We want to build a spraying robot for glasshouse growers who have heating pipes between their rows. Today somebody in a suit walks every row in the mist, and growers can't find people for it. A worker should line the machine up at a row, start it and stay out. It runs down the pipes alone, sprays the plants on both sides and comes back. We expect to sell about 30 a year.

The pipes are 50 mm across at 425 mm centres, and their ends lie on the floor of a 3 m aisle. Getting from one row to the next mustn't take shunting, and that floor is up to 10 mm out from wheel to wheel. Keep it under 2.4 m long, 850 mm wide and 2.65 m high, and under 750 kg full. I need at least 200 litres on board and a rated payload of 300 kg, because some mixes are dense. It should spray from 1 m up to 2 m high, at 10 bar and at least 8 litres a minute, with the pressure side good for 15 bar. Make it 0.7 m/s or better on the pipes. Growers have 24 V chargers; plan on 750 W average draw and three hours on a charge.

It's wet in there, so IP44 for the electrics. Leaves and strings will drag on whatever stands up high, so count on 100 N at the top. People do wander into rows: it has to stop before any part of it pushes into someone ahead or behind, and it needs emergency stops at both ends, placed to ISO 13850. If it dies halfway down a row, one person must be able to push it out.

## Design

**What the row and the aisle ask for**

I estimate 300 kg empty, so a full machine weighs 600 kg, or 5.9 kN. The tank has to sit toward the rear to leave room for pump and mast, so the rear axle takes about three quarters of the payload: 150 + 227 = 377 kg, or 1.85 kN a wheel. The other cases are braking with a full tank, the step onto the pipe ends, and 100 N at the mast's top.

**Two tracks on one axle**

The machine needs floor wheels for the aisle and flanged rollers for the pipes. Rail wheels that are lowered on arrival would need actuators and locks. I put both on one shaft instead: a 250 mm floor wheel outside, at 622 mm track, and a 156 mm nylon roller inside, over the pipe. The roller's underside is 47 mm above the floor, so a 50 mm pipe lying there lifts the wheels by 3 mm. The 172 mm flange, on the inner side, meets the pipe after 5 mm of drift.

Two driven wheels with castors would have to turn the machine twice to reach the next row. Four mecanum wheels, each with eight free rollers at 45 degrees, move it straight sideways with no steering gear. The price is 32 rollers per machine, each with its own bearings.

**Keeping four wheels on a bad floor**

A mecanum machine goes astray when one wheel lifts, and a stiff frame would lift one. Springs would let the tall machine sway: one degree moves a nozzle at 2.26 m by 40 mm. So the front pair hangs on a rocker beam that swings 1.4 degrees each way between rubber buffers, 15 mm from wheel to wheel. The rear pair is bolted to the frame.

The rocker turns on a 14 mm 42CrMo4 pin. The hardest case is a start in reverse at the motors' peak, 75 N·m a wheel: 1,200 N at the front wheels, 275 mm below the pin, make 330 N·m. Over bushes 107 mm apart that gives 3.1 kN, and with half the front axle's load, about 3.3 kN at that moment, it comes to 4.7 kN. About 11 mm from the boss that bends the pin to roughly 190 MPa.

**Driving, carrying and stopping**

Each wheel has a 400 W motor and a 30:1 hypoid gearbox, which can be driven backwards. At 3,000 rpm the wheel turns at 100 rpm: 1.3 m/s on the floor and 0.82 m/s on the pipes. The drivers hold each wheel to 28 N·m lasting and 75 at peak; lasting, four give 4 × 28 / 0.125 = 896 N, 15% of the full weight.

Lifting the rear axle 3 mm onto the pipes takes 377 × 9.81 × 0.003 = 11 J. At 0.3 m/s the machine carries 27 J, at 0.2 m/s only 12 J. The pipe ends should therefore be taken at 0.3 m/s or more.

The gearbox carries no wheel load. The 25 mm shaft runs in a 6205 and, next to the wheel, a double-row 3205. On the floor the wheel overhangs the 3205 by 93 mm, with 67 mm between bearings: 1.85 × (1 + 93/67) = 4.4 kN, against about 15 kN static. The shaft sees 172 N·m, or 112 MPa. A forward start at peak torque adds 0.5 kN of weight and, through the slanted rollers, 600 N sideways at the tread: about 6.9 kN on the bearing and 195 MPa in the shaft. The 1 mm fillet beside the bearing makes that some 325 MPa, within the 450 or so that quenched and tempered 42CrMo4 bears in rotating bending. On the pipes the load falls almost under the 3205.

A 2 N·m brake gives 60 N·m at its wheel. Four give 1,920 N, or 3.2 m/s². From a 0.2 m/s creep, with 75 ms for the brakes to fall in, it stops in 15 + 6 = 21 mm; the safety edges under the bumpers give 24 mm. A laser scanner at each end slows the machine to that creep, then stops it. One lever on the rear bumper lifts all four brakes by Bowden cables.

**The tank over the batteries**

Batteries and drives are heavy and fit between the wheels, so they go low and the tank stands on the deck. Two 12 V, 120 Ah lead-acid batteries weigh 66 kg. Lithium would be lighter, but the mass limit has room and this weight holds down a tall machine.

The frame is welded mostly from 40 mm square S235 tube, with 2 mm walls in the loaded rails and 1.5 mm in most posts and crosses. With a full tank a top rail sees under 50 MPa, even at an 11 mm bolt hole.

The tank is 5 mm HDPE. Its inside of 1,000 × 460 × 535 mm makes 246 litres before corners and grooves, so about 230 are usable. A welded stainless tank would hide the level and add long leak-tight seams. HDPE bulges, so a cage of steel bar holds its sides, and box-section stops with rubber pads take the surge at both ends.

**Ten bar up the mast**

Five levels from 880 to 2,264 mm carry ten 1 L/min tips on swivels. The pump gives 18 L/min at 10 bar; the surplus of 8 returns through a jet that stirs the tank. It asks 2.5 N·m of a 3.2 N·m motor. Its safety valve opens at 14 bar. An acetal manifold holds regulator and spray valve as cartridges, which bring their own seats.

The mast is 40 × 40 × 1.5 mm stainless tube. A 100 N pull at the top gives 177 N·m at its foot, or 62 MPa of the 210 or so at which it yields.

**Keeping the electrics dry**

A bulkhead and a roof part the electrics from each wheel well. The tank's drain pipe crosses this bay inside a steel sleeve that is open below, so a weep runs to the floor. The left door has low and high filters for battery gas. Ducts under the deck carry power on the right, signals and the stop circuit on the left. Only the front motors' cables and brake releases cross the rocker's joint, which hardly moves them.

**Making thirty a year**

Nothing here repays large tools. Tubes and bars are sawn and drilled in jigs; panels are laser-cut and folded, mostly from 1.2 mm sheet. Hubs, discs, shafts and housings are turned and milled. The tank is rotationally moulded, since a blow mould would be wasted on 30. Roller treads, 960 a year, are polyurethane moulded over grooved aluminium cores.

Welding pulls a frame, so the accurate holes come after it. The rocker's bores are reamed in line, and each drive bracket is set to the gauge before its pin holes are drilled and reamed. Frame and panels are powder coated; mast and nozzle pipe are stainless.

**Building and servicing it**

Frame first, then rocker, drive modules from below, and wheels. Batteries and wired trays follow, then deck, pods, cage and tank, pump set, hood and mast. Doors close last. A wheel comes off with one M10 screw, whose torque must be limited so that its washer doesn't dish. The trays slide out through the ends.

**Check against the brief**

- Size: met, at 2,170 × 750 × 2,375 mm of 2,400 × 850 × 2,650. It stands across the 3 m aisle and moves sideways.
- Full mass, 750 kg: 600 kg by estimate; to be weighed.
- 200 litres: met, about 230.
- 300 kg payload: rails, shafts and wheel bearings hold by calculation; brackets, welds and the floor wheels' small rollers to be tested.
- Spray height: met, 880 to 2,264 mm for 1 to 2 m. Flow: 10 L/min at 10 bar by the tips' rating; to be tested. 15 bar: to be tested.
- 0.7 m/s on the pipes: met, 0.82.
- Floor 10 mm out: met where one wheel stands high or low, with 15 mm of swing. Missed where front and rear lean 10 mm opposite ways: that takes 20, and one wheel goes light. The front axle's crosses and the rails over its wheels must go 3 mm up. That widens the buffers' gap from 5 to 8 mm, and so the swing to 15 × 8/5 = 24 mm, with 2 mm still free over the rollers, which has to be checked after welding.
- Pipe gauge: met, the rollers run over 425 mm centres with 5 mm to each flange. Climbing on with a full tank: to be tested.
- 24 V: met, two 12 V batteries in series. Three hours: 2,880 Wh / 750 W = 3.8 h nominal, but lead-acid gives less at 31 A; to be tested. Three hours take 94 of the 120 Ah, about all that a new battery gives at that rate, so larger ones must go in to leave room for ageing.
- IP44: to be tested. The pump motor, spray valve, scanners, sensors and panel fittings lie outside the closed bay, and must be ordered to that class too.
- 100 N at the top: the mast holds, and the folded platform under it is to be tested. The pull doesn't tip the machine, even empty on the pipes: 238 N·m against 300 × 9.81 × 0.2125 = 625. Missed at the nozzle pipe: the same pull on its own top, fore or aft, can bend it at a feed hole. A third arm from the mast must hold the pipe close to its top.
- Stopping before any part pushes into someone: missed in part. The nozzles stand 142 mm ahead of the front safety edge, and each edge covers only 560 of the 750 mm width, so in those places only the scanner protects. Both edges must span the full width, and the front one must stand 142 + 24 = 166 mm further out, which makes the machine 2,194 mm long. At shin height it can't feel someone who leans toward the nozzles, so the front scanner must be a safety-rated one, with a stop field long enough to halt the machine before they arrive. So must the rear one: at 0.82 m/s the machine runs 62 mm before the brakes bite. On wet pipes grip, not the brake, sets the stopping distance. It must be measured with a full tank, and the creep on the pipes slowed until it fits into the edges' 24 mm. The flanks have no guard, so sideways travel is limited to 0.2 m/s with the worker holding the remote's key.
- Emergency stops: met, at 735 and 745 mm, within ISO 13850's 600 to 1,700 mm.
- Running a row alone and coming back: pipe sensors and encoders are in the model, the control software isn't; to be written and tested.
- Pushing it out by hand: to be tested.

**Open points**

The model that follows has none of the changes named in the check above. All of them must be made before release.

design.py (build123d, millimetres) builds the pieces and their assembly, and ends with product, the parts list, where each made piece names the folder of its shop programs. Its other words: bodies: what moves as one, the first standing still; joins: how the copies of a body hold; joints: a tree, each at 0 in the pose drawn; stops: copies that meet at the end of a range; couples: gears, screws, belts and cables; rolls: how it runs on the floor; cables: drawn only; order: each copy with the way it comes from, and how far; show: about six seconds of the product at work; along: threaded on before the wire is fixed; carries: the load of its use; yearly: how many are made in a year; spec: the ratings, loads, sizes and flows of such a product; drives: what moves each axis; tools: tool points with their payload; unit: two parts of one bought reducer or screw; tolerances: datums, sizes and fits that matter, by piece. Part 1 of 6:

FILE: design.py
"""Greenhouse pipe-rail spraying robot. X runs toward the mast, Y to the left, Z up from the floor between the axles."""

from itertools import product as combinations
from math import asin, atan, cos, degrees, radians, sin, sqrt, tan

from build123d import *


X, Y, Z = Vector(1, 0, 0), Vector(0, 1, 0), Vector(0, 0, 1)
SIDES = (1, -1)
CORNERS = list(combinations(SIDES, SIDES))
CORNER_NAMES = ("front left", "front right", "rear left", "rear right")
CUT = Mode.SUBTRACT

# Standard holes and threads
CLEAR = {3: 3.4, 4: 4.5, 5: 5.5, 6: 6.6, 8: 9, 10: 11}
PITCH = {3: 0.5, 4: 0.7, 5: 0.8, 6: 1, 8: 1.25, 10: 1.5}
CORE = {4: 3.3, 5: 4.2, 6: 5, 8: 6.8, 10: 8.5}
PLAY = 1  # added to clearance holes that meet the welded frame
RIVET_NUT = {5: 7, 8: 11}
CLINCH_HOLE = {4: 5.4, 6: 8.7}
STANDOFF_HOLE, STANDOFF_H = 4.2, 10
G14, G38, G34, G1 = (13.16, 1.337), (16.66, 1.337), (26.44, 1.814), (33.25, 2.309)  # ISO 228: diameter, pitch
M16F, M18, M20F, M22, M30F, SMA = (16, 1.5), (18, 1), (20, 1.5), (22, 1), (30, 1.5), (6.35, 0.706)

# Frame
TUBE, TUBE_WALL, LIGHT_WALL = 40, 2, 1.5  # rails and axle crosses; posts and other crosses
FRAME_X, FRAME_Y = 908, 278
SKIRT_Z, DECK_Z, DECK_T = 130, 530, 2.5
SILL_Z, FRAME_Z = SKIRT_Z + TUBE, DECK_Z - DECK_T
RAIL_Y, RAIL_Z, BOTTOM_Z = FRAME_Y - TUBE / 2, FRAME_Z - TUBE / 2, SKIRT_Z + TUBE / 2
RAIL_NOSE = 50  # the top rails run on inside the front pod, to carry the mast
TOP_RAIL_L = 2 * FRAME_X + RAIL_NOSE
DOOR_POST_X, END_POST_X = 456, FRAME_X - TUBE / 2
POST_L = FRAME_Z - TUBE - SILL_Z
POST_Z = SILL_Z + POST_L / 2
CROSS_L = 2 * (FRAME_Y - TUBE)
CROSS_XS = (END_POST_X, DOOR_POST_X, 152)
BOTTOM_RAIL_W, BOTTOM_RAIL_Y, BOTTOM_RAIL_L = 80, 270, 2 * DOOR_POST_X + TUBE
BOTTOM_CROSS_X, BOTTOM_CROSS_L = 140, 2 * BOTTOM_RAIL_Y - BOTTOM_RAIL_W
ARCH_Z, ARCH_L = 280, END_POST_X - DOOR_POST_X - TUBE
PAD_L, PAD_W, PAD_T, PAD_PIN_DEPTH = 90, 30, 20, 15  # a pin can be driven right in, to free its module
PAD_Z = ARCH_Z - TUBE / 2 - PAD_T

# The front modules hang on a rocker, so that all four wheels bear on an uneven floor
ROCKER_L, ROCKER_W, ROCKER_PAD = 470, 120, (200, 80, 10)
ROCKER_Z = PAD_Z + ROCKER_PAD[2] + TUBE / 2
PIVOT_Z, PIVOT_D, PIVOT_BOSS_L, PIVOT_GAP = 275, 20, 60, 128  # the gap lies between the two bosses
PIVOT_BUSH, PIVOT_PLAY = (14, 16, 17, 22, 1), 0.06  # ISO 3547: bore, outside, length, flange, its thickness
PIVOT_SHIM, PIVOT_END_PLAY, PIVOT_PIN_L = 1.5, 0.4, 250  # DIN 988 shims, picked to suit the welded gap
PIVOT_LOCK_D, PIVOT_LOCK_AT = 5, 115  # ISO 8752, through the front boss
BUFFER_D, BUFFER_BORE, BUFFER_H = 30, 8, 5  # the rocker's stops lie round the holes of the module pins, which they leave open

# Body
SKIN, FENDER_T = 1.2, 2
RIM_BREAK = 0.3  # on pieces too large for the tumbler: brushed as bench work, straight after the laser or saw
RELIEF_L = 20  # shorter straight edges belong to corners and bend reliefs, and are drawn square
BODY_Y, FENDER_Y, FENDER_Z = FRAME_Y + SKIN, 375, 284
DOOR_X, SEAM = 465, 1
FENDER_X, FENDER_BEVEL, ARCH_R, SILL_X = 467, 33, 149, 504
SILL_W = FENDER_Y - BOTTOM_RAIL_Y - BOTTOM_RAIL_W / 2
BUMPER_D, BUMPER_BEVEL, BUMPER_H, SONAR_DROP = 70, 42, 37, 20
BUMPER_Z = SKIRT_Z + BUMPER_H
EDGE_L, EDGE_H, EDGE_D, EDGE_RAIL_T, EDGE_DROP, EDGE_SCREW_YS, EDGE_LEAD_Y = 560, 25, 35, 7, 52, (-240, 0, 240), 110  # safety edges under the bumpers
EDGE_MITRE = (30, 13)  # their ends follow the bumpers' corners; they give 24, and the robot stops from its creep in 21
POD_D, REAR_POD_H, FRONT_POD_H = 55, 177, 202
POD_X, POD_Y = FRAME_X + POD_D, BODY_Y + SEAM / 2
POD_POST_D, POD_POST_L, POD_POST_TAP, POD_POST_ZS = 12, POD_D - SKIN, 13, (375, 465)
DECK_L, DECK_W, DECK_CORNER = 1930, 564, 8
DOOR_TOP_XS, DOOR_SIDE_ZS, DOOR_FOOT, DOOR_FOOT_Y = (-433, 0, 433), (185, 325, 465), 30, 295
COVER_SCREW_ZS = (195, 270)
BAY_VENTS = list(combinations((-150, 150), (240, 436)))  # EN 62485-2: low inlets and high outlets for the batteries' gas, in the left door
TOP_VENT_XS, TOP_VENT_Z, TOP_VENT_D, RAIL_VENT_D = (-280, -40, 40, 280), FRAME_Z - 15, 16, 20  # they empty the pockets between the top crosses
BOLT_Y, DECK_SCREW_XS = 262, (-560, -70, 310, 790)
CAGE_BOLT_XS, BOX_BOLT_XS, PLATFORM_BOLT_XS = (-855, -246, 235), (375, 552, 692), (850, 930)
DECK_BOLT_XS = CAGE_BOLT_XS + BOX_BOLT_XS + PLATFORM_BOLT_XS
PUMP_GLAND_AT, GLAND_PLAY = (500, -150), 0.3
SIGNAL_GLANDS_AT = {"valve": (500, 165), "pressure": (500, 140), "level": (500, -80), "hall": (500, -120), "fan": (595, 175), "front stop": (570, 200), "rear stop": (-932, 160)}
SCANNER_AT, SCANNER_PITCH = (938, -246), 26  # the second hangs under the opposite corner
AERIAL_Z, SHORT_AERIAL_Y, LONG_AERIAL_YS = 485, -126, (-50, 40)
CONTROL_Z, POD_SEAL = 425, (4, 1.5)
KEY_Y, START_Y, SOCKET_Y, DISPLAY_Y = -60, -115, -180, 60
ISOLATOR_Y, ISOLATOR_Z, ISOLATOR_D, ISOLATOR_PITCH = 50, 455, 58, 78  # in the face of the front pod
FRONT_STOP_AT, STOP_BOX_Y, STOP_BOX, STOP_BOX_SOCKET = (190, 735), 140, (68, 50), 10  # ISO 13850: 600 or more above the floor
DISPLAY_CUT = (119, 85)
BEHIND = {"stop": 42, "key": 40, "start": 36, "socket": 24, "display": 28, "aerial": 9, "scanner": 10, "sonar": 34, "rail": 28}  # seat to terminals

# Wheels; heights are measured along the axle from the wheel's middle
AXLE_X, WHEEL_Y, WHEEL_R = 660, 311, 125
WHEEL_CLOCK = {1: -8, -1: -71.5}
DISC_D, DISC_IN, DISC_OUT, RECESS_D, RECESS_Z = 238, 38, 60, 178, 58
HUB_D, PILOT_D, HUB_PCD, HUB_SCREWS, HUB_TAP, DOWEL_D, DOWEL_L = 96, 62, 80, 8, 16, 6, 20
HUB_MOUTH_D, HUB_MOUTH_Z, HUB_NOSE_Z, DOWEL_DEPTH = 37, 35, -71, 11
HUB_WAIST_D, HUB_WAIST_L = 56, 30
HEAD_SINK_D, HEAD_SINK, DOWEL_HOLE = 11, 7, DOWEL_D - 0.03
ROLLERS, ROLLER_R, ROLLER_ANGLE, ROLLER_L, ROLLER_END_D = 8, 100, 45, 120, 34
ROLLER_D = 2 * (WHEEL_R - ROLLER_R)
CORE_D, CORE_END_D, CORE_BORE, CORE_WAIST = 35, 27, 19, 50
CORE_WEB, CORE_FLOAT = (14, 16), 0.25  # bore and length of the web that centres the spacer; play behind each outer ring
CORE_GROOVE, CORE_GROOVE_ZS = (4, 1.5), (32, 42)  # they key the tread
CORE_RELIEF = (1, 0.2)  # the reamer runs out in it, at the bottom of each bearing's seat
SEAT_IN, SEAT_OUT, SPOT_D, AXLE_HOLE = 61, 71, 22, 8.2  # along the roller, from its middle
POCKET_X, POCKET_Z, POCKET_W = 84, 55.5, 10  # floor of the vee pocket
POCKET_Y = SEAT_IN * sqrt(2) - POCKET_Z - POCKET_W / 2
B30_8, B6205, B3205 = (8, 12.5, 22, 11), (25, 33.6, 52, 15), (25, 33.6, 52, 20.6)  # bearings 30/8, 6205 and 3205: bore, inner ring, outside, width
SEAT_GRIP, CORE_GRIP, PILOT_PLAY = 0.01, 0.02, 0.1  # on the diameter: outer rings that stand (K7) and that turn (N7), discs on the hub
SPACER_D, SPACER_BORE, SPACER_L, SHIM_D = 13, 8.5, ROLLER_L - 2 * B30_8[3], 12

# Drive module; heights are measured along the axle from the robot's middle
RAIL_GAUGE, RAIL_PIPE_D, RAIL_PLAY = 425, 50, 5  # heating pipes; the flanges guide after this play, 8 before a wheel would touch
RAIL_ROLLER_D, RAIL_FLANGE_H, RAIL_FLANGE_T, RAIL_FLANGE_CONE, RAIL_BELL_D = 156, 8, 10, 6, 104  # a pipe on the floor lifts the wheels by 3
RAIL_FLANGE_D = RAIL_ROLLER_D + 2 * RAIL_FLANGE_H
RAIL_TIP_Z = round(RAIL_GAUGE / 2 - sqrt(RAIL_FLANGE_H * (RAIL_PIPE_D - RAIL_FLANGE_H)) - RAIL_PLAY)
RAIL_TREAD_Z, RAIL_WEB_Z, RAIL_END_Z = RAIL_TIP_Z + RAIL_FLANGE_CONE, WHEEL_Y + HUB_NOSE_Z, WHEEL_Y - RECESS_Z
RING_D, RING_BORE, RING_T, RAIL_SCREW_HOLE = 98, 66, 3, 10.5
ROLLER_SLEEVE = (6.4, 10)  # the screws clamp the inner disc through these, and not through the nylon
WEB_Z, BRACKET_T, BRACKET_R, BRACKET_W, BRACKET_REACH, BRACKET_FOOT = 130, 6, 8, 220, 235, 62
BRACKET_TOP = PAD_Z - WHEEL_R
MODULE_BOLT_X, MODULE_BOLT_YS, MODULE_PIN = 85, (164, 216), (6, 14)
GUSSET_X, GUSSET_L, GUSSET_H = 104, 90, 160
FLANGE_PCD, SPIGOT_D, SPIGOT_L, GEARBOX_TAP, SPIGOT_PLAY = 85, 70, 3, 10, 0.04  # face of a size 50 gearbox (NMRV 050): 70 h8 and four M8 x 10
FLANGE_D, FLANGE_T, HOUSING_D, HOUSING_END = 110, 10, 64, 237
FLANGE_Z, HOUSING_START = WEB_Z + BRACKET_T, WEB_Z + SPIGOT_L + 0.5
SEAL_D, SEAL_W, SLEEVE_D = 45, 7, 32
LIP_Z, SHOULDER_FILLET = 228, 1
BEARING_ZS = (143, LIP_Z - B3205[3])
COLLAR_D, COLLAR_Z = 31, BEARING_ZS[0] + B6205[3]
CLIP_D, CLIP_T, CLIP_GROOVE, CLIP_Z = 55, 2, 2.15, BEARING_ZS[0] - 2.4  # DIN 472, 52 x 2
SHAFT_D, SHAFT_SEAT, SHAFT_SLIP, SHAFT_START, SHAFT_END, SHAFT_TAP = 25, 25.01, 24.97, 40, WHEEL_Y + HUB_MOUTH_Z - 1, 24
KEY_W, KEY_H, KEY_L, KEY_SEAT, KEYWAY_TO, KEY_ZS = 8, 7, 50, 8.5, 15.8, (84, 305)  # DIN 6885 A
END_WASHER_D, END_WASHER_T = 35, 5
GEARBOX_W, GEAR_CENTRES, GEAR_RATIO, MOTOR_FACE = 92, 50, 30, 80
GEARBOX_Y = WEB_Z - GEARBOX_W / 2
MOTOR_SQUARE, MOTOR_PCD, MOTOR_L, BRAKE_L, ENCODER_L = 80, 90, 110, 45, 28
BRAKE_D, YOKE_Z, YOKE_REACH, YOKE_SWING = 66, 24, 68, 6  # the brake and its hand release
RELEASE_X, RELEASE_BASE, RELEASE_PIVOT_Z, RELEASE_ARM, RELEASE_L, RELEASE_SWING = -943, (44, 60, 20), 30, 14, 110, 30
RELEASE_CABLE_YS, RELEASE_CABLE_Z, RELEASE_PITCH, BOWDEN_HOLE = (16, 24), RELEASE_PIVOT_Z + RELEASE_ARM, 72, 10
RAIL_SENSOR_X, RAIL_SENSOR_Z, RAIL_SENSOR_NOSE, SENSOR_BRACKET_T = 835, 110, 38, 3  # its face is 72 above the floor, and 25 over a pipe that it rides on

# Batteries and electrics
PAN_L, PAN_W, PAN_H, PAN_T = 730, 472, 20, 1.5
PAN_Z = SILL_Z + PAN_T
BATTERY, TERMINAL, POST_D, BATTERY_PLAY = (410, 176, 225), (175, 50, 12), 18, 0.3
BATTERY_Y = (BATTERY[1] + BATTERY_PLAY) / 2
STOP_ANGLE, STOP_L, CLAMP_ANGLE, CLAMP_L, ANGLE_T, TIE_Y, STOP_PITCH = 25, 120, 30, 420, 3, 195, 220
FOAM_PAD, STOP_GAP = (100, 20, 8), 5.5  # the pads take up the scatter of the batteries' cases
UNIT_X, UNIT_Y, UNIT_PITCH, UNIT_FLANGE, CONTACTOR_XS, PRECHARGE_X = 298, 150, 100, 2.5, (330, 268), 342
UNITS_AT = {
    "Fuse block": [(UNIT_X, -UNIT_Y)], "Contactor": [(x, 0) for x in CONTACTOR_XS], "Main fuse": [(UNIT_X, UNIT_Y)], "Precharge resistor": [(PRECHARGE_X, UNIT_Y)],
    "Radio receiver": [(-UNIT_X, -UNIT_Y)], "Converter": [(-UNIT_X, 0)], "Safety relay": [(-UNIT_X, UNIT_Y)],
}
TRAY_L, TRAY_W, TRAY_H, TRAY_T, TRAY_SCREW_Y = 340, 456, 20, 2, 210
HOUSE_T, HOUSE_PLAY, HOUSE_WINDOW, BAY_X = 1, 0.5, (312, 392), FRAME_X - TUBE - 20  # the wheel houses part the electrics from the wet
TRAY_Z = ARCH_Z + TUBE / 2 + HOUSE_T
MOTOR_LEADS = ((10, -6), (6, 7))  # diameter and place of power and signals in a tray's grommet
DRIVER_Y, DRIVER_PITCH, TRAY_GROMMET, GROMMET_HOLE, SMALL_GROMMET_HOLE = 145, 118, (-135, 84), 32, 24
CASE, CASE_SCREWS, LID_H, LID_SCREW_Z, GLAND_YS, GLAND_Z = (210, 150, 62), (80, 120), 22, 49, (-39, -13, 13, 39), 17
SENSOR_BOX_AT, SENSOR_BOX_H, SENSOR_PORT_PITCH = (137, 135), 28, 20
DUCT, DUCT_WALL, DUCT_L, DUCT_Y, LANE = 40, 1.5, 160, 200, 11
WIRE_HOLE, SONAR_HOLE_Y = 14, 170
BOARD, BOARD_HOLES = (130, 100, 1.6), (88, 84)
PLUG_PITCH, PLUG_DEPTH, PEG_DEPTH, PEG_D, PEG_INSET = 3, 8.9, 4.58, 3, 2.15  # Molex Micro-Fit 3.0; depths from the board's edge, inset from the end pins
DRIVES_GLAND, DISPLAY_GLAND, REAR_GLAND, KEY_GLAND, RELAY_GLAND, FRONT_GLAND, RADIO_GLAND, SUPPLY_GLAND = range(8)
PLUG_WAYS = {  # rows and columns: each plug fits its own socket only, but for display and radio, which have one pin-out
    DRIVES_GLAND: (1, 4), DISPLAY_GLAND: (2, 2), REAR_GLAND: (2, 3), KEY_GLAND: (1, 2), RELAY_GLAND: (2, 4), FRONT_GLAND: (2, 5), RADIO_GLAND: (2, 2), SUPPLY_GLAND: (2, 1),
}

# Cage and tank
CAGE_X, CAGE_L, CAGE_W, CAGE_H, STRIP_W, STRIP_T = -337.5, 1085, 490, 430, 40, 3
BAR_T, CAGE_STOP_D = 5, 25  # the side bars bear the tank's bulge, the stops its surge
STILE_X, STILE_L, CAGE_TAB_L = 174, (CAGE_H - 3 * STRIP_W) / 2, 55
CAGE_FRONT, CAGE_RAIL_L, CAGE_END_L = CAGE_X + CAGE_L / 2, CAGE_L - 2 * STRIP_W, CAGE_W - 2 * STRIP_W
CAGE_STOP_L = CAGE_W - 2 * ANGLE_T
CAGE_RAIL_ZS = tuple(DECK_Z + STRIP_W / 2 + k * (STRIP_W + STILE_L) for k in range(3))
FOOT_W, FOOT_D, FOOT_H, FOOT_TOE = 50, 35, 36, 18
MAT, TANK_L, TANK_W, TANK_H, TANK_WALL = (940, 420, 5), 1010, 470, 545, 5  # the cage takes a moulding that is 1.8% over size
TANK_Z = DECK_Z + MAT[2]
TANK_TOP, TANK_FRONT = TANK_Z + TANK_H, CAGE_X + TANK_L / 2
SHOULDER_R, BILGE_R, GROOVE_X, GROOVE_W, GROOVE_DEPTH, GROOVE_RAMP = 55, 25, 300, 40, 4, 14
SIDE_DENTS = ((0, 805, 130, 130, 0), (135, 874, 66, 66, 0), (289, 662, 250, 70, -21), (385, 970, 100, 20, 0))  # x, z, length, width, slope; mirrored
END_DENTS = ((0, 790, 320, 60, 0), (0, 900, 320, 60, 0))
NECK_D, NECK_H, NECK_PITCH, MOUTH_D, LID_D, LID_TOP, VENT_D, VENT_H = 250, 24, 4, 236, 276, 30, 116, 26
LID_FLUTE, LID_FLUTES = 40, 12
SUCTION_Z, RETURN_Z, FILLER_AT, FILLER_END, LEVEL_X = 595, 700, (130, 1000), (243, 715), -135
PORT_D, BOSS_D, BOSS_T, BOSS_L, DIP_D, DIP_SLOPE, DIP_GAP = 36, 48, 4, 18, 24, 35, 6  # fittings welded in from outside
DRAIN_AT, DRAIN_SLEEVE, DRAIN_ROOF_HOLE = (-400, 145), (60, 1.5), 50  # a steel sleeve leads the drain pipe through the electrics' bay
DRAIN_SLEEVE_L = DECK_Z + 3 - TRAY_Z
VALVE_L, VALVE_NECK = 60, 28
DRAIN_NECK, DRAIN_PIPE_L, DRAIN_STEM, DRAIN_HANDLE_HOLE = 16, 270, 145, 54  # the valve hangs in the wheel well, its handle outside the left door
DRAIN_VALVE_Z = TANK_Z - DRAIN_NECK - DRAIN_PIPE_L - VALVE_L / 2
TANK_PAD, TANK_PAD_Y, TANK_PAD_Z = (100, 20, 10), 125, 739  # rubber between the tank and its stops, picked to suit the moulding
SADDLE_W, SADDLE_DEPTH, LEVEL_STUD_X = 70, 6, 35
LEVEL_GLAND, LEDGE = (0, 36, 24), 3
STRAP_X, STRAP_W, STRAP_T, STRAP_END_Z, STRAP_SCREWS, STRAP_SLOT = 154, 28, 2, 915, (14, 20), 17
HOLDER_PLATE, HOLDER_AT, HOLDER_R, HOLDER_H, HOLDER_RIM, HOLDER_ARC = (284, 360, 2), (-680, -10), 102, 30, 10, (-14, 294)
HOLDER_X, HOLDER_Z = CAGE_X - STRAP_X - STRAP_W / 2 - HOLDER_PLATE[0] / 2, TANK_TOP + HOLDER_PLATE[2]
HOLDER_STUD_AT, HOLDER_STUD, HOLDER_NUT_AT = (-745, -152), (5, 35), (-773, -140)  # fixing points for the strap of the can
JUNCTION_AT, JUNCTION, JUNCTION_TAB, JUNCTION_SCREW, JUNCTION_GROMMET = (-576, -161), (90, 202, 61), 25, (-40, 15), (-30, -86)
CONDUIT_D, CONDUIT_ROOT, CONDUIT_BORE, CONDUIT_PITCH, CONDUIT_RISE = 16, 14.4, 12.6, 8, 12.5

# Pump box
BOX_X0, BOX_X1, BOX_Y, BOX_H, BOX_BEVEL = 376, 771, 245, 295, 35
BOX_TOE_X, TOE_SLOT, CLEAT, CLEAT_L, CLEAT_PITCH = 358, 45, 20, 240, 105
CLEAT_Z, CLEAT_HOLE = DECK_Z + 135, 12
PUMP_X, PUMP_Z, PUMP_Y, AIR_HOLE = 642, 619, -25, 37
FAN_AT, AIR_INLET_AT, FAN_CUT, FAN_DEPTH, AIR_INLET_DEPTH = (165, 625), (470, 730), 92, 55, 15  # in the front wall and the left cover
MOUNT_H, MOUNT_X, MOUNT_YS, PUMP_BASE_W, PUMP_BASE_T = 20, 70, (-205, 135), 170, 6
PUMP_FOOT_X, PUMP_FOOT_YS, PUMP_FOOT_T, PUMP_PCD = 65, (-165, -85), 6, 130
PUMP_INLET, PUMP_OUTLET = (-65, 120, SUCTION_Z - PUMP_Z), (0, 140, 36)  # roots of the barbs
CONDUIT_PORT = (-80, 568)
HOOD_SCREWS = [(410, -220), (508, -220)]  # they close two fixing points for a row sensor
OUTLET_Y, OUTLET_Z = -200, 627
MANIFOLD = ((-60, -20, -20), (0, 130, 100))  # from the outlet's mouth
GALLERY_X, GALLERY_Z, GALLERY_D, BRANCH_D, REGULATOR_Y, GAUGE_Y, TRANSDUCER_Y, BYPASS_X = -42, 69, 11, 10, 50, 102, 80, -19
CAVITY = {"regulator": (26, 36), "solenoid": (38, 48)}  # two-way cartridges M20 x 1.5: depth of the side chamber, and of the nose's bore
NOSE_D, NOSE_PILOT, NOSE_GROOVE, NOSE_RING, SEAT_D = 15, 14.7, (12.6, 2), 1.5, 8
CARTRIDGE_NECK, CARTRIDGE_THREAD, CAVITY_TAP, NECK_RING = 17.8, 11, 13.5, 2.2  # O-ring 17.3 x 2.2 under the hexagon, as in ISO 6149
RING_SEAT, LEAD_ANGLE, RING_LEAD_D, NOSE_LEAD_D = (21.4, 3), 30, 22.6, 17.5  # its counterbore, and the lead-ins of both rings
BYPASS_RISE, BYPASS_NECK = 20, 14
MANIFOLD_SCREWS, MANIFOLD_TAP, PORT_DEPTH = list(combinations((30, 110), (0, 30))), 17, 12
VALVE_PLUG = 54  # over the manifold
HOSE, SUCTION_HOSE = (10, 17), (19, 27)  # bore, outside
BARB_D, SUCTION_BARB_D, BARB_L = 11, 20.2, 26  # they squeeze the hose's wall by a seventh
PROBE_AT, PROBE_HEADING, PROBE_TUBE, PROBE_L, PROBE_FLANGE, PROBE_LUG_X = (478, -15), -20, 20, 260, (70, 50, 6), 165

# Mast
PLATFORM_X0, PLATFORM_X1, PLATFORM_H, PLATFORM_T = 815, 1045, 40, 3
PLATFORM_Z, TOE_Y = DECK_Z + PLATFORM_H, 280
PLATFORM_LIP, PLATFORM_BEVEL, PLATFORM_SLOT_XS = 16, 22, (862, 922)
MAST_X, MAST_TOP, MAST_BEAM_L, MAST_WALL = 990, 2375, 390, 1.5
MAST_L = MAST_TOP - 2 - PLATFORM_Z - TUBE
MAST_FOOT_XS, MAST_FOOT_W, MAST_FOOT_H, MAST_BOLT_XS, MAST_BOLT_Y = (817, 905, 1015), 42, 42, (845, 985), 220
PIPE_X, PIPE_D, PIPE_WALL, PIPE_Z0, PIPE_Z1, PIPE_PORT = 1108, 16, 1.5, 695, 2340, 6
NOZZLE_ZS = tuple(880 + 346 * k for k in range(5))
STANDOFF_ZS, STANDOFF_TUBE, CLAMP_PLATE, CLAMP_HALF, CLAMP_PITCH, CLAMP_SINK = (925, 2006), 25, (42, 30, 8), 16.5, 26, 4.5  # DIN 3015, 16 mm
STANDOFF_L = PIPE_X - CLAMP_HALF - CLAMP_PLATE[2] - MAST_X - TUBE / 2
COLLAR_LUG, COLLAR_NUT, COLLAR_SCREW = 6, 10, (15, 17)
SWIVEL_X, TIP_X, MAST_VALVE_Z, TANK_VALVE_X = 18, 32, 680, 238


# ---------------------------------------------------------------- sketches and features


def seat(at, z=Z, x=None):
    """A place with its Z along z."""
    z = Vector(z).normalized()
    return Plane(origin=at, z_dir=z, x_dir=x or (X if abs(z.Z) > 0.99 else Z.cross(z))).location


def grid(width, height):
    return [(sx * width / 2, sy * height / 2) for sx, sy in CORNERS]


def circle_of(pcd, count, first=0):
    return [(pcd / 2 * cos(radians(first + 360 * k / count)), pcd / 2 * sin(radians(first + 360 * k / count))) for k in range(count)]


def outline(points, radii=()):
    """A polygon, with a radius at each corner that has one."""
    with BuildSketch() as sketch:
        with BuildLine():
            Polyline(*points, close=True)
        make_face()
        for point, radius in zip(points, radii):
            if radius:
                fillet(sketch.vertices().sort_by_distance(Vector(point))[0], radius)
    return sketch.sketch


def oval(length, width):
    with BuildSketch() as sketch:
        if length > width:
            SlotOverall(length, width)
        else:
            Circle(width / 2)
    return sketch.sketch


def half_section(points):
    """A section (radius, height) to revolve about Z."""
    return Plane.XZ * outline(points)


def bent(points, t, r=None):
    """The section of bent sheet: the metal lies to the left of the line through the points."""
    r, line = r or t, [Vector(p) for p in points]
    ways = [(b - a).normalized() for a, b in zip(line, line[1:])]
    pairs = list(zip([ways[0], *ways], [*ways, ways[-1]]))
    other = [p + Z.cross(a + b) * (t / (1 + a.dot(b))) for p, (a, b) in zip(line, pairs)]
    turns = [a.cross(b).Z for a, b in pairs]
    near = [0 if abs(turn) < 1e-6 else r + t * (turn > 0) for turn in turns]
    far = [0 if abs(turn) < 1e-6 else r + t * (turn < 0) for turn in turns]
    return outline(line + other[::-1], near + far[::-1])


def tube_section(w, h, wall):
    with BuildSketch() as sketch:
        RectangleRounded(w, h, 2 * wall)
        RectangleRounded(w - 2 * wall, h - 2 * wall, wall, mode=CUT)
    return Plane.YZ * sketch.sketch


def angle_section(leg):
    return Plane.YZ * outline([(0, 0), (leg, 0), (leg, ANGLE_T), (ANGLE_T, ANGLE_T), (ANGLE_T, leg), (0, leg)])


def block(x0, x1, y0, y1, z0, z1, mode=Mode.ADD):
    with Locations(((x0 + x1) / 2, (y0 + y1) / 2, (z0 + z1) / 2)):
        Box(abs(x1 - x0), abs(y1 - y0), abs(z1 - z0), mode=mode)


def rod(d, start, end, along=Z, at=(0, 0, 0), mode=Mode.ADD):
    with Locations(seat(Vector(at) + Vector(along).normalized() * ((start + end) / 2), along)):
        Cylinder(d / 2, abs(end - start), mode=mode)


def hexagon(across, start, end, along=Z, at=(0, 0, 0), mode=Mode.ADD):
    corners = circle_of(across / cos(radians(30)), 6)
    extrude(seat(Vector(at) + Vector(along) * start, along) * outline(corners), end - start, dir=along, mode=mode)


def holes(d, places, depth=None):
    """Holes from each place: through all, or to a depth each way."""
    with Locations(*places):
        Hole(d / 2, depth)


def tapped(d, places, depth):
    """Blind threads, drilled three pitches deeper."""
    holes(d, places, depth)
    holes(CORE[d], places, depth + 3 * PITCH[d])


def plate(length, width, t, corner=2):
    with BuildSketch() as sketch:
        RectangleRounded(length, width, corner)
    extrude(sketch.sketch, t)


def break_rim(size, relief=RELIEF_L):
    """Chamfers the edges cut so far in a flat or folded sheet, on both sides; each side is followed through its bends. Size 0 leaves it as cut."""
    if size:
        skin, borders = faces(), []
        for largest in skin.sort_by(SortBy.AREA)[-2:]:
            side = [largest]
            for face in side:
                for edge in face.edges():
                    borders.append(edge)
                    side += [f for f in skin if f not in side and edge in f.edges() and f.normal_at(edge @ 0.5).dot(face.normal_at(edge @ 0.5)) > 0.99]
        chamfer([edge for edge in borders if borders.count(edge) == 1 and edge.length > relief], size)


def folded_pan(corners, heights, t):
    """A floor with walls folded up from it. corners: outside, counter-clockwise; heights: one a side, 0 for none."""
    points, count = [Vector(p) for p in corners], len(corners)
    ways = [(points[(k + 1) % count] - points[k]).normalized() for k in range(count)]
    inset = [2 * t * bool(h) for h in heights]
    floor = [points[k] + (ways[k] * inset[k - 1] - ways[k - 1] * inset[k]) / ways[k - 1].cross(ways[k]).Z for k in range(count)]
    extrude(outline(floor), t, dir=Z)
    for k in (k for k in range(count) if heights[k]):
        after = (k + 1) % count
        ears = [(t * tan(radians(ways[k].get_angle(ways[j])) / 2) - 0.3) * bool(heights[j]) for j in (after, k - 1)]
        reliefs = [t * (ways[k].get_angle(ways[j]) < 60) for j in (after, k - 1)]
        across, length = Plane(origin=floor[after], x_dir=ways[k].cross(Z), z_dir=-ways[k]), (floor[after] - floor[k]).length
        extrude(across.offset(reliefs[0]) * bent([(-t, 0), (2 * t, 0), (2 * t, heights[k])], t), length - sum(reliefs), dir=-ways[k])
        wall = outline([(t, 2 * t), (2 * t, 2 * t), (2 * t, heights[k]), (t, heights[k])])
        extrude(across.offset(-ears[0]) * wall, length + sum(ears), dir=-ways[k])


def rectangle(length, width):
    return [(-length / 2, -width / 2), (length / 2, -width / 2), (length / 2, width / 2), (-length / 2, width / 2)]


def square_tube(length, w=TUBE, h=TUBE, wall=TUBE_WALL, drilled=()):
    """A sawn tube along X, with holes (place, diameter) through one wall."""
    with BuildPart() as tube:
        extrude(tube_section(w, h, wall), length / 2, both=True)
        for place, d in drilled:
            holes(d, [place], 2 * wall)
    return tube.part


def strip(length, w=STRIP_W, t=STRIP_T, drilled=()):
    """Sawn flat bar along X, with through holes (place, diameter)."""
    with BuildPart() as bar:
        Box(length, w, t)
        for place, d in drilled:
            holes(d, [place])
    return bar.part


def angle_bar(length, leg, drilled=()):
    with BuildPart() as bar:
        extrude(angle_section(leg), length / 2, both=True)
        for place, d in drilled:
            holes(d, [place], 2 * ANGLE_T)
    return bar.part


def ring(bore, outside, z0, z1):
    with BuildPart() as part:
        rod(outside, z0, z1)
        Hole(bore / 2)
    return part.part


# ---------------------------------------------------------------- frame


def top_rail_holes(side):
    return [
        *[(seat((x - RAIL_NOSE / 2, side * (BOLT_Y - RAIL_Y), TUBE / 2)), RIVET_NUT[5]) for x in DECK_SCREW_XS],
        *[(seat((x - RAIL_NOSE / 2, side * (BOLT_Y - RAIL_Y), TUBE / 2)), RIVET_NUT[8]) for x in DECK_BOLT_XS],
        *[(seat((x - RAIL_NOSE / 2, side * TUBE / 2, 0), Y * side), RIVET_NUT[5]) for x in DOOR_TOP_XS],
        *[(seat((x - RAIL_NOSE / 2, s * TUBE / 2, TOP_VENT_Z - RAIL_Z), Y * s), RAIL_VENT_D) for x in TOP_VENT_XS for s in SIDES if side > 0],
    ]


DOOR_POST_HOLES = [(seat((z - POST_Z, 0, TUBE / 2)), RIVET_NUT[5]) for z in DOOR_SIDE_ZS]
END_POST_HOLES = [(seat((z - POST_Z, 0, TUBE / 2)), RIVET_NUT[5]) for z in COVER_SCREW_ZS]
AXLE_CROSS_HOLES = [(seat((s * TRAY_SCREW_Y, 0, TUBE / 2)), RIVET_NUT[5]) for s in SIDES]
TOP_CROSS_HOLES = [(seat((s * DUCT_Y, 0, -TUBE / 2), -Z), RIVET_NUT[5]) for s in SIDES]
END_CROSS_HOLES = [(seat((sx * SONAR_HOLE_Y, sy * TUBE / 2, 0), Y * sy), WIRE_HOLE) for sx, sy in CORNERS]
BOWDEN_Y = GEARBOX_Y - YOKE_REACH
BOTTOM_CROSS_HOLES = [(seat((sx * BOWDEN_Y, sy * TUBE / 2, 0), Y * sy), BOWDEN_HOLE) for sx, sy in CORNERS]
BOTTOM_RAIL_HOLES = [(seat((x, DOOR_FOOT_Y - BOTTOM_RAIL_Y, TUBE / 2)), RIVET_NUT[5]) for x in DOOR_TOP_XS]
PIVOT_CROSS_HOLES = AXLE_CROSS_HOLES + [(seat((0, s * TUBE / 2, PIVOT_Z - ARCH_Z), Y * s), PIVOT_D) for s in SIDES]
ROCKER_HOLES = [(seat((0, s * ROCKER_W / 2, PIVOT_Z - ROCKER_Z), Y * s), PIVOT_D) for s in SIDES]
PIVOT_BOSS_AT = (PIVOT_GAP + PIVOT_BOSS_L) / 2
ROCKER_SLEEVE_L = PIVOT_GAP - 2 * (PIVOT_SHIM + PIVOT_BUSH[4]) - PIVOT_END_PLAY
BOSS_LOCK_SEAT, PIN_LOCK_SEAT = seat((PIVOT_D / 2, 0, PIVOT_LOCK_AT - PIVOT_BOSS_AT), X), seat((PIVOT_BUSH[0] / 2, 0, PIVOT_LOCK_AT), X)
POD_POST_END = seat((POD_POST_L / 2, 0, 0), X)
PAD_Y = sum(MODULE_BOLT_YS) / 2
PAD_HOLES = [(seat((y - PAD_Y, 0, PAD_T / 2)), 10) for y in MODULE_BOLT_YS]
PAD_PIN_SEAT = seat((0, 0, -PAD_T / 2), -Z)
ROCKER_PAD_HOLES = [(seat((s * MODULE_BOLT_X, y - PAD_Y, ROCKER_PAD[2] / 2)), 10) for s in SIDES for y in MODULE_BOLT_YS]
ROCKER_PIN_HOLES = [(seat((s * MODULE_BOLT_X, 0, -ROCKER_PAD[2] / 2), -Z), MODULE_PIN[0]) for s in SIDES]


def make_left_top_rail():
    return square_tube(TOP_RAIL_L, drilled=top_rail_holes(1))


def make_right_top_rail():
    return square_tube(TOP_RAIL_L, drilled=top_rail_holes(-1))


def make_top_cross():
    return square_tube(CROSS_L, wall=LIGHT_WALL, drilled=TOP_CROSS_HOLES)


def make_axle_cross():
    return square_tube(CROSS_L, drilled=AXLE_CROSS_HOLES)


def make_door_post():
    return square_tube(POST_L, wall=LIGHT_WALL, drilled=DOOR_POST_HOLES)


def make_end_post():
    return square_tube(POST_L, wall=LIGHT_WALL, drilled=END_POST_HOLES)


def make_arch_rail():
    return square_tube(ARCH_L)


def make_bottom_rail():
    return square_tube(BOTTOM_RAIL_L, w=BOTTOM_RAIL_W, drilled=BOTTOM_RAIL_HOLES)


def make_bottom_cross():
    return square_tube(BOTTOM_CROSS_L, wall=LIGHT_WALL, drilled=BOTTOM_CROSS_HOLES)


def make_end_cross():
    return square_tube(2 * FRAME_Y, wall=LIGHT_WALL, drilled=END_CROSS_HOLES)


def make_pod_post():
    with BuildPart() as post:
        rod(POD_POST_D, -POD_POST_L / 2, POD_POST_L / 2, X)
        tapped(5, [POD_POST_END], POD_POST_TAP)
    return post.part


def make_module_pad():
    bar, radius = strip(PAD_L, PAD_W, PAD_T, PAD_HOLES), MODULE_PIN[0] / 2
    with BuildPart() as pad:
        add(bar)
        pin_hole = [(0, 0), (radius, 0), (radius, -PAD_PIN_DEPTH), (0, -PAD_PIN_DEPTH - 0.6 * radius)]
        revolve(PAD_PIN_SEAT * half_section(pin_hole), Axis.Z, mode=CUT)
    return pad.part


def make_pivot_cross():
    return square_tube(CROSS_L, drilled=PIVOT_CROSS_HOLES)


def make_pivot_boss():  # the two are reamed in line after welding
    with BuildPart() as boss:
        rod(PIVOT_D, -PIVOT_BOSS_L / 2, PIVOT_BOSS_L / 2)
        Hole(PIVOT_BUSH[0] / 2)
        holes(PIVOT_LOCK_D, [BOSS_LOCK_SEAT])
    return boss.part


def make_rocker_beam():
    return square_tube(ROCKER_L, w=ROCKER_W, drilled=ROCKER_HOLES)


def make_rocker_pad():
    return strip(*ROCKER_PAD, ROCKER_PAD_HOLES + ROCKER_PIN_HOLES)


def make_rocker_sleeve():  # reamed after welding
    return ring(PIVOT_BUSH[1], PIVOT_D, -ROCKER_SLEEVE_L / 2, ROCKER_SLEEVE_L / 2)


def make_pivot_pin():  # it bears in both bosses, and the rocker's bushes run on it
    with BuildPart() as pin:
        rod(PIVOT_BUSH[0] - PIVOT_PLAY, -PIVOT_PIN_L / 2, PIVOT_PIN_L / 2)
        chamfer(pin.edges().filter_by(GeomType.CIRCLE), 1)
        holes(PIVOT_LOCK_D, [PIN_LOCK_SEAT])
    return pin.part


# ---------------------------------------------------------------- body


DOOR_SCREWS = [(x, RAIL_Z) for x in DOOR_TOP_XS] + [(s * DOOR_POST_X, z) for s in SIDES for z in DOOR_SIDE_ZS]
FENDER_LINE = [
    (FRAME_X - AXLE_X, SKIRT_Z),
    (FRAME_X - AXLE_X, FENDER_Z - FENDER_BEVEL),
    (FRAME_X - AXLE_X - FENDER_BEVEL, FENDER_Z),
    (FENDER_X - AXLE_X + FENDER_BEVEL, FENDER_Z),
    (FENDER_X - AXLE_X, FENDER_Z - FENDER_BEVEL),
    (FENDER_X - AXLE_X, SILL_Z),
]
FENDER_W = FENDER_Y - FENDER_T - BODY_Y
SONAR_SEATS = [seat((BUMPER_D - BUMPER_BEVEL / 2, s * (FENDER_Y - BUMPER_BEVEL / 2), SONAR_DROP), (1, s, 0)) for s in SIDES]
MOUNTS = [(PUMP_X + s * MOUNT_X, y) for s in SIDES for y in MOUNT_YS]
EDGE_SCREW_SEATS = [seat((BUMPER_D - FENDER_T, y, EDGE_DROP), -X) for y in EDGE_SCREW_YS]
RELEASE_SCREWS = [(0, s * RELEASE_PITCH / 2) for s in SIDES]
ISOLATOR_SCREWS = [(s * ISOLATOR_PITCH / 2, 0) for s in SIDES]


def make_deck(rim=RIM_BREAK):
    with BuildPart() as deck:
        plate(DECK_L, DECK_W, DECK_T, DECK_CORNER)
        break_rim(rim)
        holes(CLEAR[5] + PLAY, [(x, s * BOLT_Y) for x in DECK_SCREW_XS for s in SIDES])
        holes(CLEAR[8] + PLAY, [(x, s * BOLT_Y) for x in DECK_BOLT_XS for s in SIDES])
        holes(CLINCH_HOLE[6], MOUNTS)
        holes(16 + GLAND_PLAY, [PUMP_GLAND_AT])
        holes(12 + GLAND_PLAY, SIGNAL_GLANDS_AT.values())
        holes(DRAIN_SLEEVE[0] + 4 * PLAY, [DRAIN_AT])
    return deck.part


def make_side_door(rim=RIM_BREAK):
    """Y is the height and Z points outward; its foot is screwed down on the bottom rail."""
    with BuildPart() as door:
        extrude(Plane.YZ * bent([(SILL_Z, DOOR_FOOT), (SILL_Z, 0), (FRAME_Z - SEAM, 0)], SKIN), DOOR_X, both=True)
        fillet(door.edges().filter_by(Axis.Z).group_by(Axis.Y)[-1], 2)
        break_rim(rim)
        holes(CLEAR[5] + PLAY, DOOR_SCREWS, 2 * SKIN)
        holes(CLEAR[5] + PLAY, [seat((x, SILL_Z, DOOR_FOOT_Y - FRAME_Y), Y) for x in DOOR_TOP_XS], 2 * SKIN)
    return door.part


def make_vented_door(rim=RIM_BREAK):  # the left one; it comes off over the drain valve's handle
    plain = make_side_door(rim)
    with BuildPart() as door:
        add(plain)
        with Locations(*BAY_VENTS):
            Box(FAN_CUT, FAN_CUT, 4 * SKIN, mode=CUT)
        holes(TOP_VENT_D, [(x, TOP_VENT_Z) for x in TOP_VENT_XS], 2 * SKIN)
        holes(DRAIN_HANDLE_HOLE, [(-DRAIN_AT[0], DRAIN_VALVE_Z)], 2 * SKIN)
        if rim:
            chamfer(door.edges().filter_by(GeomType.CIRCLE).group_by(SortBy.RADIUS)[-1], rim)
    return door.part


def arched_panel(points, radii, t, rim):
    """A panel round a wheel: X from the axle toward the end, Y the height."""
    with BuildPart() as panel:
        extrude(outline(points + [(0, SILL_Z), (0, SKIRT_Z)], radii), t / 2, both=True)
        holes(2 * ARCH_R, [(0, SKIRT_Z)])
        break_rim(rim)
    return panel.part


def make_side_panel(rim=RIM_BREAK):
    near, far, top = DOOR_X + SEAM - AXLE_X, FRAME_X - AXLE_X, FRAME_Z - TUBE
    return arched_panel([(far, SKIRT_Z), (far, top), (near, top), (near, SILL_Z)], (), SKIN, rim)


def make_fender_face(rim=RIM_BREAK):
    return arched_panel(FENDER_LINE, (0, *[2 * FENDER_T] * 4), FENDER_T, rim)


def make_fender(rim=RIM_BREAK):
    with BuildPart() as fender:
        extrude(bent(FENDER_LINE, FENDER_T), FENDER_W / 2, both=True)
        break_rim(rim)
    return fender.part


def make_sill(rim=RIM_BREAK):
    with BuildPart() as sill:
        extrude(Plane.YZ * bent([(-SILL_W / 2, TUBE), (-SILL_W / 2, 0), (SILL_W / 2, 0), (SILL_W / 2, TUBE)], SKIN), SILL_X, both=True)
        break_rim(rim)
    return sill.part


def bumper_pan():
    """Built on its top face; the lip under its nose carries the safety edge."""
    knee, nose = BUMPER_D - BUMPER_BEVEL, FENDER_Y - BUMPER_BEVEL
    folded_pan([(0, -FENDER_Y), (knee, -FENDER_Y), (BUMPER_D, -nose), (BUMPER_D, nose), (knee, FENDER_Y), (0, FENDER_Y)], [BUMPER_H] * 5 + [0], FENDER_T)
    holes(18.5, SONAR_SEATS, 2 * FENDER_T)
    block(BUMPER_D - FENDER_T, BUMPER_D, -EDGE_L / 2, EDGE_L / 2, BUMPER_H, EDGE_DROP + EDGE_H / 2)
    holes(CLEAR[5], EDGE_SCREW_SEATS, 2 * FENDER_T)
    holes(BOWDEN_HOLE, [seat((BUMPER_D, -EDGE_LEAD_Y, EDGE_DROP), X)], 2 * FENDER_T)


def make_bumper(rim=RIM_BREAK):
    with BuildPart() as bumper:
        bumper_pan()
        break_rim(rim, relief=1.5 * FENDER_T)
    return bumper.part


def make_rear_bumper(rim=RIM_BREAK):
    with BuildPart() as bumper:
        bumper_pan()
        break_rim(rim, relief=1.5 * FENDER_T)
        holes(CLINCH_HOLE[6], [(-RELEASE_X - FRAME_X, y) for _, y in RELEASE_SCREWS], 2 * FENDER_T)
    return bumper.part


def pod_shell(height, rim):
    """An end pod, open toward the body: Y up from the deck's underside, Z inward."""
    wall = POD_D - SEAM
    folded_pan([(-POD_Y, -height), (POD_Y, -height), (POD_Y, -SEAM), (-POD_Y, -SEAM)], (wall, wall, 0, wall), SKIN)
    break_rim(rim)
    holes(CLEAR[5] + PLAY, [(s * RAIL_Y, z - FRAME_Z) for s in SIDES for z in POD_POST_ZS], 2 * SKIN)
    scanner = Vector(-SCANNER_AT[1], -height, POD_X - SCANNER_AT[0])
    holes(CLEAR[4], [seat(scanner + X * (s * SCANNER_PITCH / 2), Y) for s in SIDES], 2 * SKIN)
    holes(12, [seat(scanner, Y)], 2 * SKIN)


def make_rear_pod(rim=RIM_BREAK):
    level = CONTROL_Z - FRAME_Z
    with BuildPart() as pod:
        pod_shell(REAR_POD_H, rim)
        holes(22.5, [(y, level) for y in (KEY_Y, START_Y, SOCKET_Y)], 2 * SKIN)  # IEC 60947-5-1, 22 mm
        holes(6.5, [(y, AERIAL_Z - FRAME_Z) for y in (SHORT_AERIAL_Y, *LONG_AERIAL_YS)], 2 * SKIN)  # SMA
        with Locations((DISPLAY_Y, level)):
            Box(*DISPLAY_CUT, 4 * SKIN, mode=CUT)
    return pod.part


def make_front_pod(rim=RIM_BREAK):
    with BuildPart() as pod:
        pod_shell(FRONT_POD_H, rim)
        holes(ISOLATOR_D + 0.5, [(-ISOLATOR_Y, ISOLATOR_Z - FRAME_Z)], 2 * SKIN)
        holes(CLINCH_HOLE[4], [(x - ISOLATOR_Y, ISOLATOR_Z - FRAME_Z) for x, _ in ISOLATOR_SCREWS], 2 * SKIN)
    return pod.part


def end_cover(pod_height, rim, slots=()):
    with BuildPart() as cover:
        block(-FRAME_Y, FRAME_Y, SILL_Z + SEAM, FRAME_Z - pod_height - SEAM, 0, SKIN)
        fillet(cover.edges().filter_by(Axis.Z), 2)
        for y, width, top in slots:
            extrude(outline([(y - width / 2, SILL_Z), (y + width / 2, SILL_Z), (y + width / 2, top), (y - width / 2, top)], (0, 0, 8, 8)), SKIN, mode=CUT)
        break_rim(rim)
        holes(CLEAR[5] + PLAY, [(s * RAIL_Y, z) for s in SIDES for z in COVER_SCREW_ZS])
    return cover.part


def make_front_cover(rim=RIM_BREAK):
    return end_cover(FRONT_POD_H, rim)


def make_rear_cover(rim=RIM_BREAK):  # with a slot for the brakes' release cables
    return end_cover(REAR_POD_H, rim, [(0, RELEASE_BASE[1] + 4, BUMPER_Z + RELEASE_CABLE_Z + 10)])


def make_sensor_bracket():
    heel = FRAME_X - TUBE - RAIL_SENSOR_X
    with BuildPart() as bracket:
        extrude(Plane.XZ * bent([(-25, 0), (heel, 0), (heel, SILL_Z - 8 - RAIL_SENSOR_Z)], SENSOR_BRACKET_T), 25, both=True)
        holes(M30F[0] + 0.5, [(0, 0)])
    return bracket.part


# ---------------------------------------------------------------- wheels

HUB_SCREW_CIRCLE = circle_of(HUB_PCD, HUB_SCREWS, 180 / HUB_SCREWS)
DOWEL_CIRCLE = circle_of(HUB_PCD, 2)

def roller_seats(hand):
    """The middle of each roller, with Z along its axle toward the outer disc."""
    way = (0, hand * sin(radians(ROLLER_ANGLE)), cos(radians(ROLLER_ANGLE)))
    return [Rot(0, 0, 360 * k / ROLLERS) * seat((ROLLER_R, 0, 0), way, X) for k in range(ROLLERS)]


def disc_section():
    bore, rim, recess = PILOT_D / 2, DISC_D / 2, RECESS_D / 2
    return [
        (bore + 0.5, DISC_IN), (rim - 1, DISC_IN), (rim, DISC_IN + 1), (rim, DISC_OUT - 1), (rim - 1, DISC_OUT),
        (recess + DISC_OUT - RECESS_Z, DISC_OUT), (recess, RECESS_Z), (bore + 0.5, RECESS_Z), (bore, RECESS_Z - 0.5), (bore, DISC_IN + 0.5),
    ]


def vee_pocket(hand):
    """Room for a roller's end, with flanks of 45 degrees: one is the seat of its bearing."""
    depth, run = POCKET_Z - DISC_IN + 1, DISC_D / 2 - POCKET_X
    with BuildPart() as pocket:
        with Locations((POCKET_X, hand * POCKET_Y, POCKET_Z - depth / 2)):
            Cone(POCKET_W / 2 + depth, POCKET_W / 2, depth)
        flanks = [(hand * POCKET_Y + s * (POCKET_W / 2 + grow), POCKET_Z - grow) for s, grow in ((-1, 0), (-1, depth), (1, depth), (1, 0))]
        extrude(Plane.YZ.offset(POCKET_X) * outline(flanks), run, dir=X)
    return pocket.part


def wheel_disc(hand):
    pocket = vee_pocket(hand)
    with BuildPart() as disc:
        revolve(half_section(disc_section()), Axis.Z)
        with PolarLocations(0, ROLLERS):
            add(pocket, mode=CUT)
        holes(SPOT_D, [place * Pos(0, 0, SEAT_OUT + SPOT_D) for place in roller_seats(hand)], SPOT_D)
        holes(AXLE_HOLE, [place * Pos(0, 0, SEAT_OUT) for place in roller_seats(hand)], 2 * (SEAT_OUT - SEAT_IN))
        holes(CLEAR[6], HUB_SCREW_CIRCLE)
        holes(HEAD_SINK_D, [(*p, RECESS_Z) for p in HUB_SCREW_CIRCLE], HEAD_SINK)
        holes(DOWEL_D + 0.1, DOWEL_CIRCLE)
    return disc.part


def make_right_hand_disc():
    return wheel_disc(1)


def make_left_hand_disc():
    return wheel_disc(-1)


def hub_section():
    bore, pilot, body, mouth = SHAFT_D / 2, (PILOT_D - PILOT_PLAY) / 2, HUB_D / 2, HUB_MOUTH_D / 2
    return [
        (bore + 0.5, HUB_NOSE_Z), (pilot - 1, HUB_NOSE_Z), (pilot, HUB_NOSE_Z + 1), (pilot, -DISC_IN), (body - 0.5, -DISC_IN), (body, 0.5 - DISC_IN),
        (body, DISC_IN - 0.5), (body - 0.5, DISC_IN), (pilot, DISC_IN), (pilot, RECESS_Z - 1), (pilot - 1, RECESS_Z),
        (mouth + 1, RECESS_Z), (mouth, RECESS_Z - 1), (mouth, HUB_MOUTH_Z), (bore, HUB_MOUTH_Z), (bore, HUB_NOSE_Z + 0.5),
    ]


def make_wheel_hub():
    waist = ring(HUB_WAIST_D, HUB_D + 2, -HUB_WAIST_L / 2, HUB_WAIST_L / 2)
    with BuildPart() as hub:
        revolve(half_section(hub_section()), Axis.Z)
        add(waist, mode=CUT)
        block(0, KEYWAY_TO, -KEY_W / 2, KEY_W / 2, HUB_NOSE_Z, HUB_MOUTH_Z, CUT)
        tapped(6, [(*p, s * DISC_IN) for p in HUB_SCREW_CIRCLE for s in SIDES], HUB_TAP)
        holes(DOWEL_HOLE, [(*p, s * DISC_IN) for p in DOWEL_CIRCLE for s in SIDES], DOWEL_DEPTH)
    return hub.part


CORE_TAPER = [(CORE_D / 2, CORE_WAIST / 2), (CORE_END_D / 2, ROLLER_L / 2)]
CORE_RACE, CORE_SHOULDER = (B30_8[2] - CORE_GRIP) / 2, SPACER_L / 2 - CORE_FLOAT
CORE_UNDERCUT = [(CORE_RACE + r, CORE_SHOULDER + z) for r, z in ((0, CORE_RELIEF[0]), CORE_RELIEF[::-1], (CORE_RELIEF[1], 0))]
CORE_SEAT = [(CORE_RACE + 0.3, ROLLER_L / 2), (CORE_RACE, ROLLER_L / 2 - 0.3), *CORE_UNDERCUT, (CORE_BORE / 2, CORE_SHOULDER)]
CORE_INSIDE = CORE_SEAT + [(CORE_BORE / 2, CORE_WEB[1] / 2), (CORE_WEB[0] / 2, CORE_WEB[1] / 2)]


def core_radius(z):
    return (CORE_D - (CORE_D - CORE_END_D) * (2 * z - CORE_WAIST) / (ROLLER_L - CORE_WAIST)) / 2


def core_groove(z):
    near, far, floor = z - CORE_GROOVE[0] / 2, z + CORE_GROOVE[0] / 2, round(core_radius(z) - CORE_GROOVE[1], 1)
    return [(core_radius(near), near), (floor, near), (floor, far), (core_radius(far), far)]


CORE_HALF = [CORE_TAPER[0], *[p for z in CORE_GROOVE_ZS for p in core_groove(z)], CORE_TAPER[1]]
CORE_SKIN = [(r, -z) for r, z in CORE_HALF[::-1]] + CORE_HALF


def make_roller_core():  # blasted and primed before the tread is moulded on
    with BuildPart() as core:
        revolve(half_section(CORE_SKIN + CORE_INSIDE + [(r, -z) for r, z in CORE_INSIDE[::-1]]), Axis.Z)
    return core.part


def make_roller_tread():
    """Its crown follows the wheel's circle."""
    ends = [(ROLLER_END_D / 2, s * ROLLER_L / 2) for s in SIDES]
    with BuildPart() as tread:
        with BuildSketch(Plane.XZ):
            with BuildLine():
                ThreePointArc(ends[0], (ROLLER_D / 2, 0), ends[1])
                Polyline(ends[1], *CORE_SKIN, ends[0])
            make_face()
        revolve(axis=Axis.Z)
    return tread.part


def spacer_section():
    bore, outside, end, edge = SPACER_BORE / 2, SPACER_D / 2, SPACER_L / 2, 0.3
    half = [(outside, end - edge), (outside - edge, end), (bore, end)]
    return half + [(r, -z) for r, z in half[::-1]]


def make_roller_spacer():  # bears the whole clamping force of the M8 axle
    with BuildPart() as spacer:
        revolve(half_section(spacer_section()), Axis.Z)
    return spacer.part


def rail_roller_section():
    tread, flange, bell, bore, back = RAIL_ROLLER_D / 2, RAIL_FLANGE_D / 2, RAIL_BELL_D / 2, PILOT_D / 2 + 0.25, RAIL_TIP_Z - RAIL_FLANGE_T
    return [
        (bell + 1, back), (flange - 1, back), (flange, back + 1), (flange, RAIL_TIP_Z), (tread, RAIL_TREAD_Z), (tread, RAIL_END_Z - 2), (tread - 2, RAIL_END_Z),
        (bore + 1, RAIL_END_Z), (bore, RAIL_END_Z - 1), (bore, RAIL_WEB_Z), (bell, RAIL_WEB_Z), (bell, back + 1),
    ]


def make_rail_roller():  # a bell that runs on the heating pipe, flange inside
    with BuildPart() as roller:
        revolve(half_section(rail_roller_section()), Axis.Z)
        holes(RAIL_SCREW_HOLE, HUB_SCREW_CIRCLE)
    return roller.part


def make_clamp_ring():  # keeps the rail roller on its sleeves
    with BuildPart() as clamp:
        rod(RING_D, 0, RING_T)
        Hole(RING_BORE / 2)
        holes(CLEAR[6], HUB_SCREW_CIRCLE)
    return clamp.part


# ---------------------------------------------------------------- drive module

FLANGE_SCREWS = circle_of(FLANGE_PCD, 4, 45)
MODULE_PIN_SEATS = [seat((s * MODULE_BOLT_X, BRACKET_TOP - BRACKET_T, PAD_Y), -Y) for s in SIDES]
SHAFT_SHOULDERS = [(SHAFT_SEAT / 2, z) for z in (COLLAR_Z, BEARING_ZS[1])]


def make_module_bracket(bore=SPIGOT_D + SPIGOT_PLAY):
    """Y up, Z outward along the axle. Its bore centres the gearbox from one side and the bearing housing from the other."""
    with BuildPart() as bracket:
        extrude(Plane.YZ * bent([(-BRACKET_FOOT, WEB_Z), (BRACKET_TOP, WEB_Z), (BRACKET_TOP, BRACKET_REACH)], BRACKET_T, BRACKET_R), BRACKET_W / 2, both=True)
        fillet(bracket.edges().filter_by(Axis.Z).group_by(Axis.Y)[0], 3)
        holes(bore, [(0, 0)])
        holes(CLEAR[8], FLANGE_SCREWS)
        holes(CLEAR[10] + PLAY, [seat((s * MODULE_BOLT_X, BRACKET_TOP, y), Y) for s in SIDES for y in MODULE_BOLT_YS], 2 * BRACKET_T)
        holes(MODULE_PIN[0], MODULE_PIN_SEATS, 2 * BRACKET_T)  # drilled and reamed together with the pads after welding, once the gauge is set
    return bracket.part


def make_module_gusset():
    notch, tip = BRACKET_R + 2, 10
    with BuildPart() as gusset:
        extrude(outline([(notch, 0), (GUSSET_L, 0), (GUSSET_L, tip), (2 * tip, GUSSET_H), (0, GUSSET_H), (0, notch)]), BRACKET_T / 2, both=True)
    return gusset.part


def housing_section():
    pilot, flange, body, race, seal = SPIGOT_D / 2, FLANGE_D / 2, HOUSING_D / 2, (B6205[2] - SEAT_GRIP) / 2, SEAL_D / 2
    back = FLANGE_Z + FLANGE_T
    return [
        (race + 1, HOUSING_START), (pilot - 0.5, HOUSING_START), (pilot, HOUSING_START + 0.5), (pilot, FLANGE_Z), (flange - 0.5, FLANGE_Z), (flange, FLANGE_Z + 0.5),
        (flange, back - 0.5), (flange - 0.5, back), (body + 2, back), (body, back + 2), (body, HOUSING_END - 1), (body - 1, HOUSING_END),
        (seal + 0.5, HOUSING_END), (seal, HOUSING_END - 0.5), (seal, LIP_Z), (race, LIP_Z),
        (race, CLIP_Z + CLIP_GROOVE), (CLIP_D / 2, CLIP_Z + CLIP_GROOVE), (CLIP_D / 2, CLIP_Z), (race, CLIP_Z),
        (race, HOUSING_START + 1),
    ]


def make_bearing_housing():
    with BuildPart() as housing:
        revolve(half_section(housing_section()), Axis.Z)
        holes(CLEAR[8], FLANGE_SCREWS)
    return housing.part
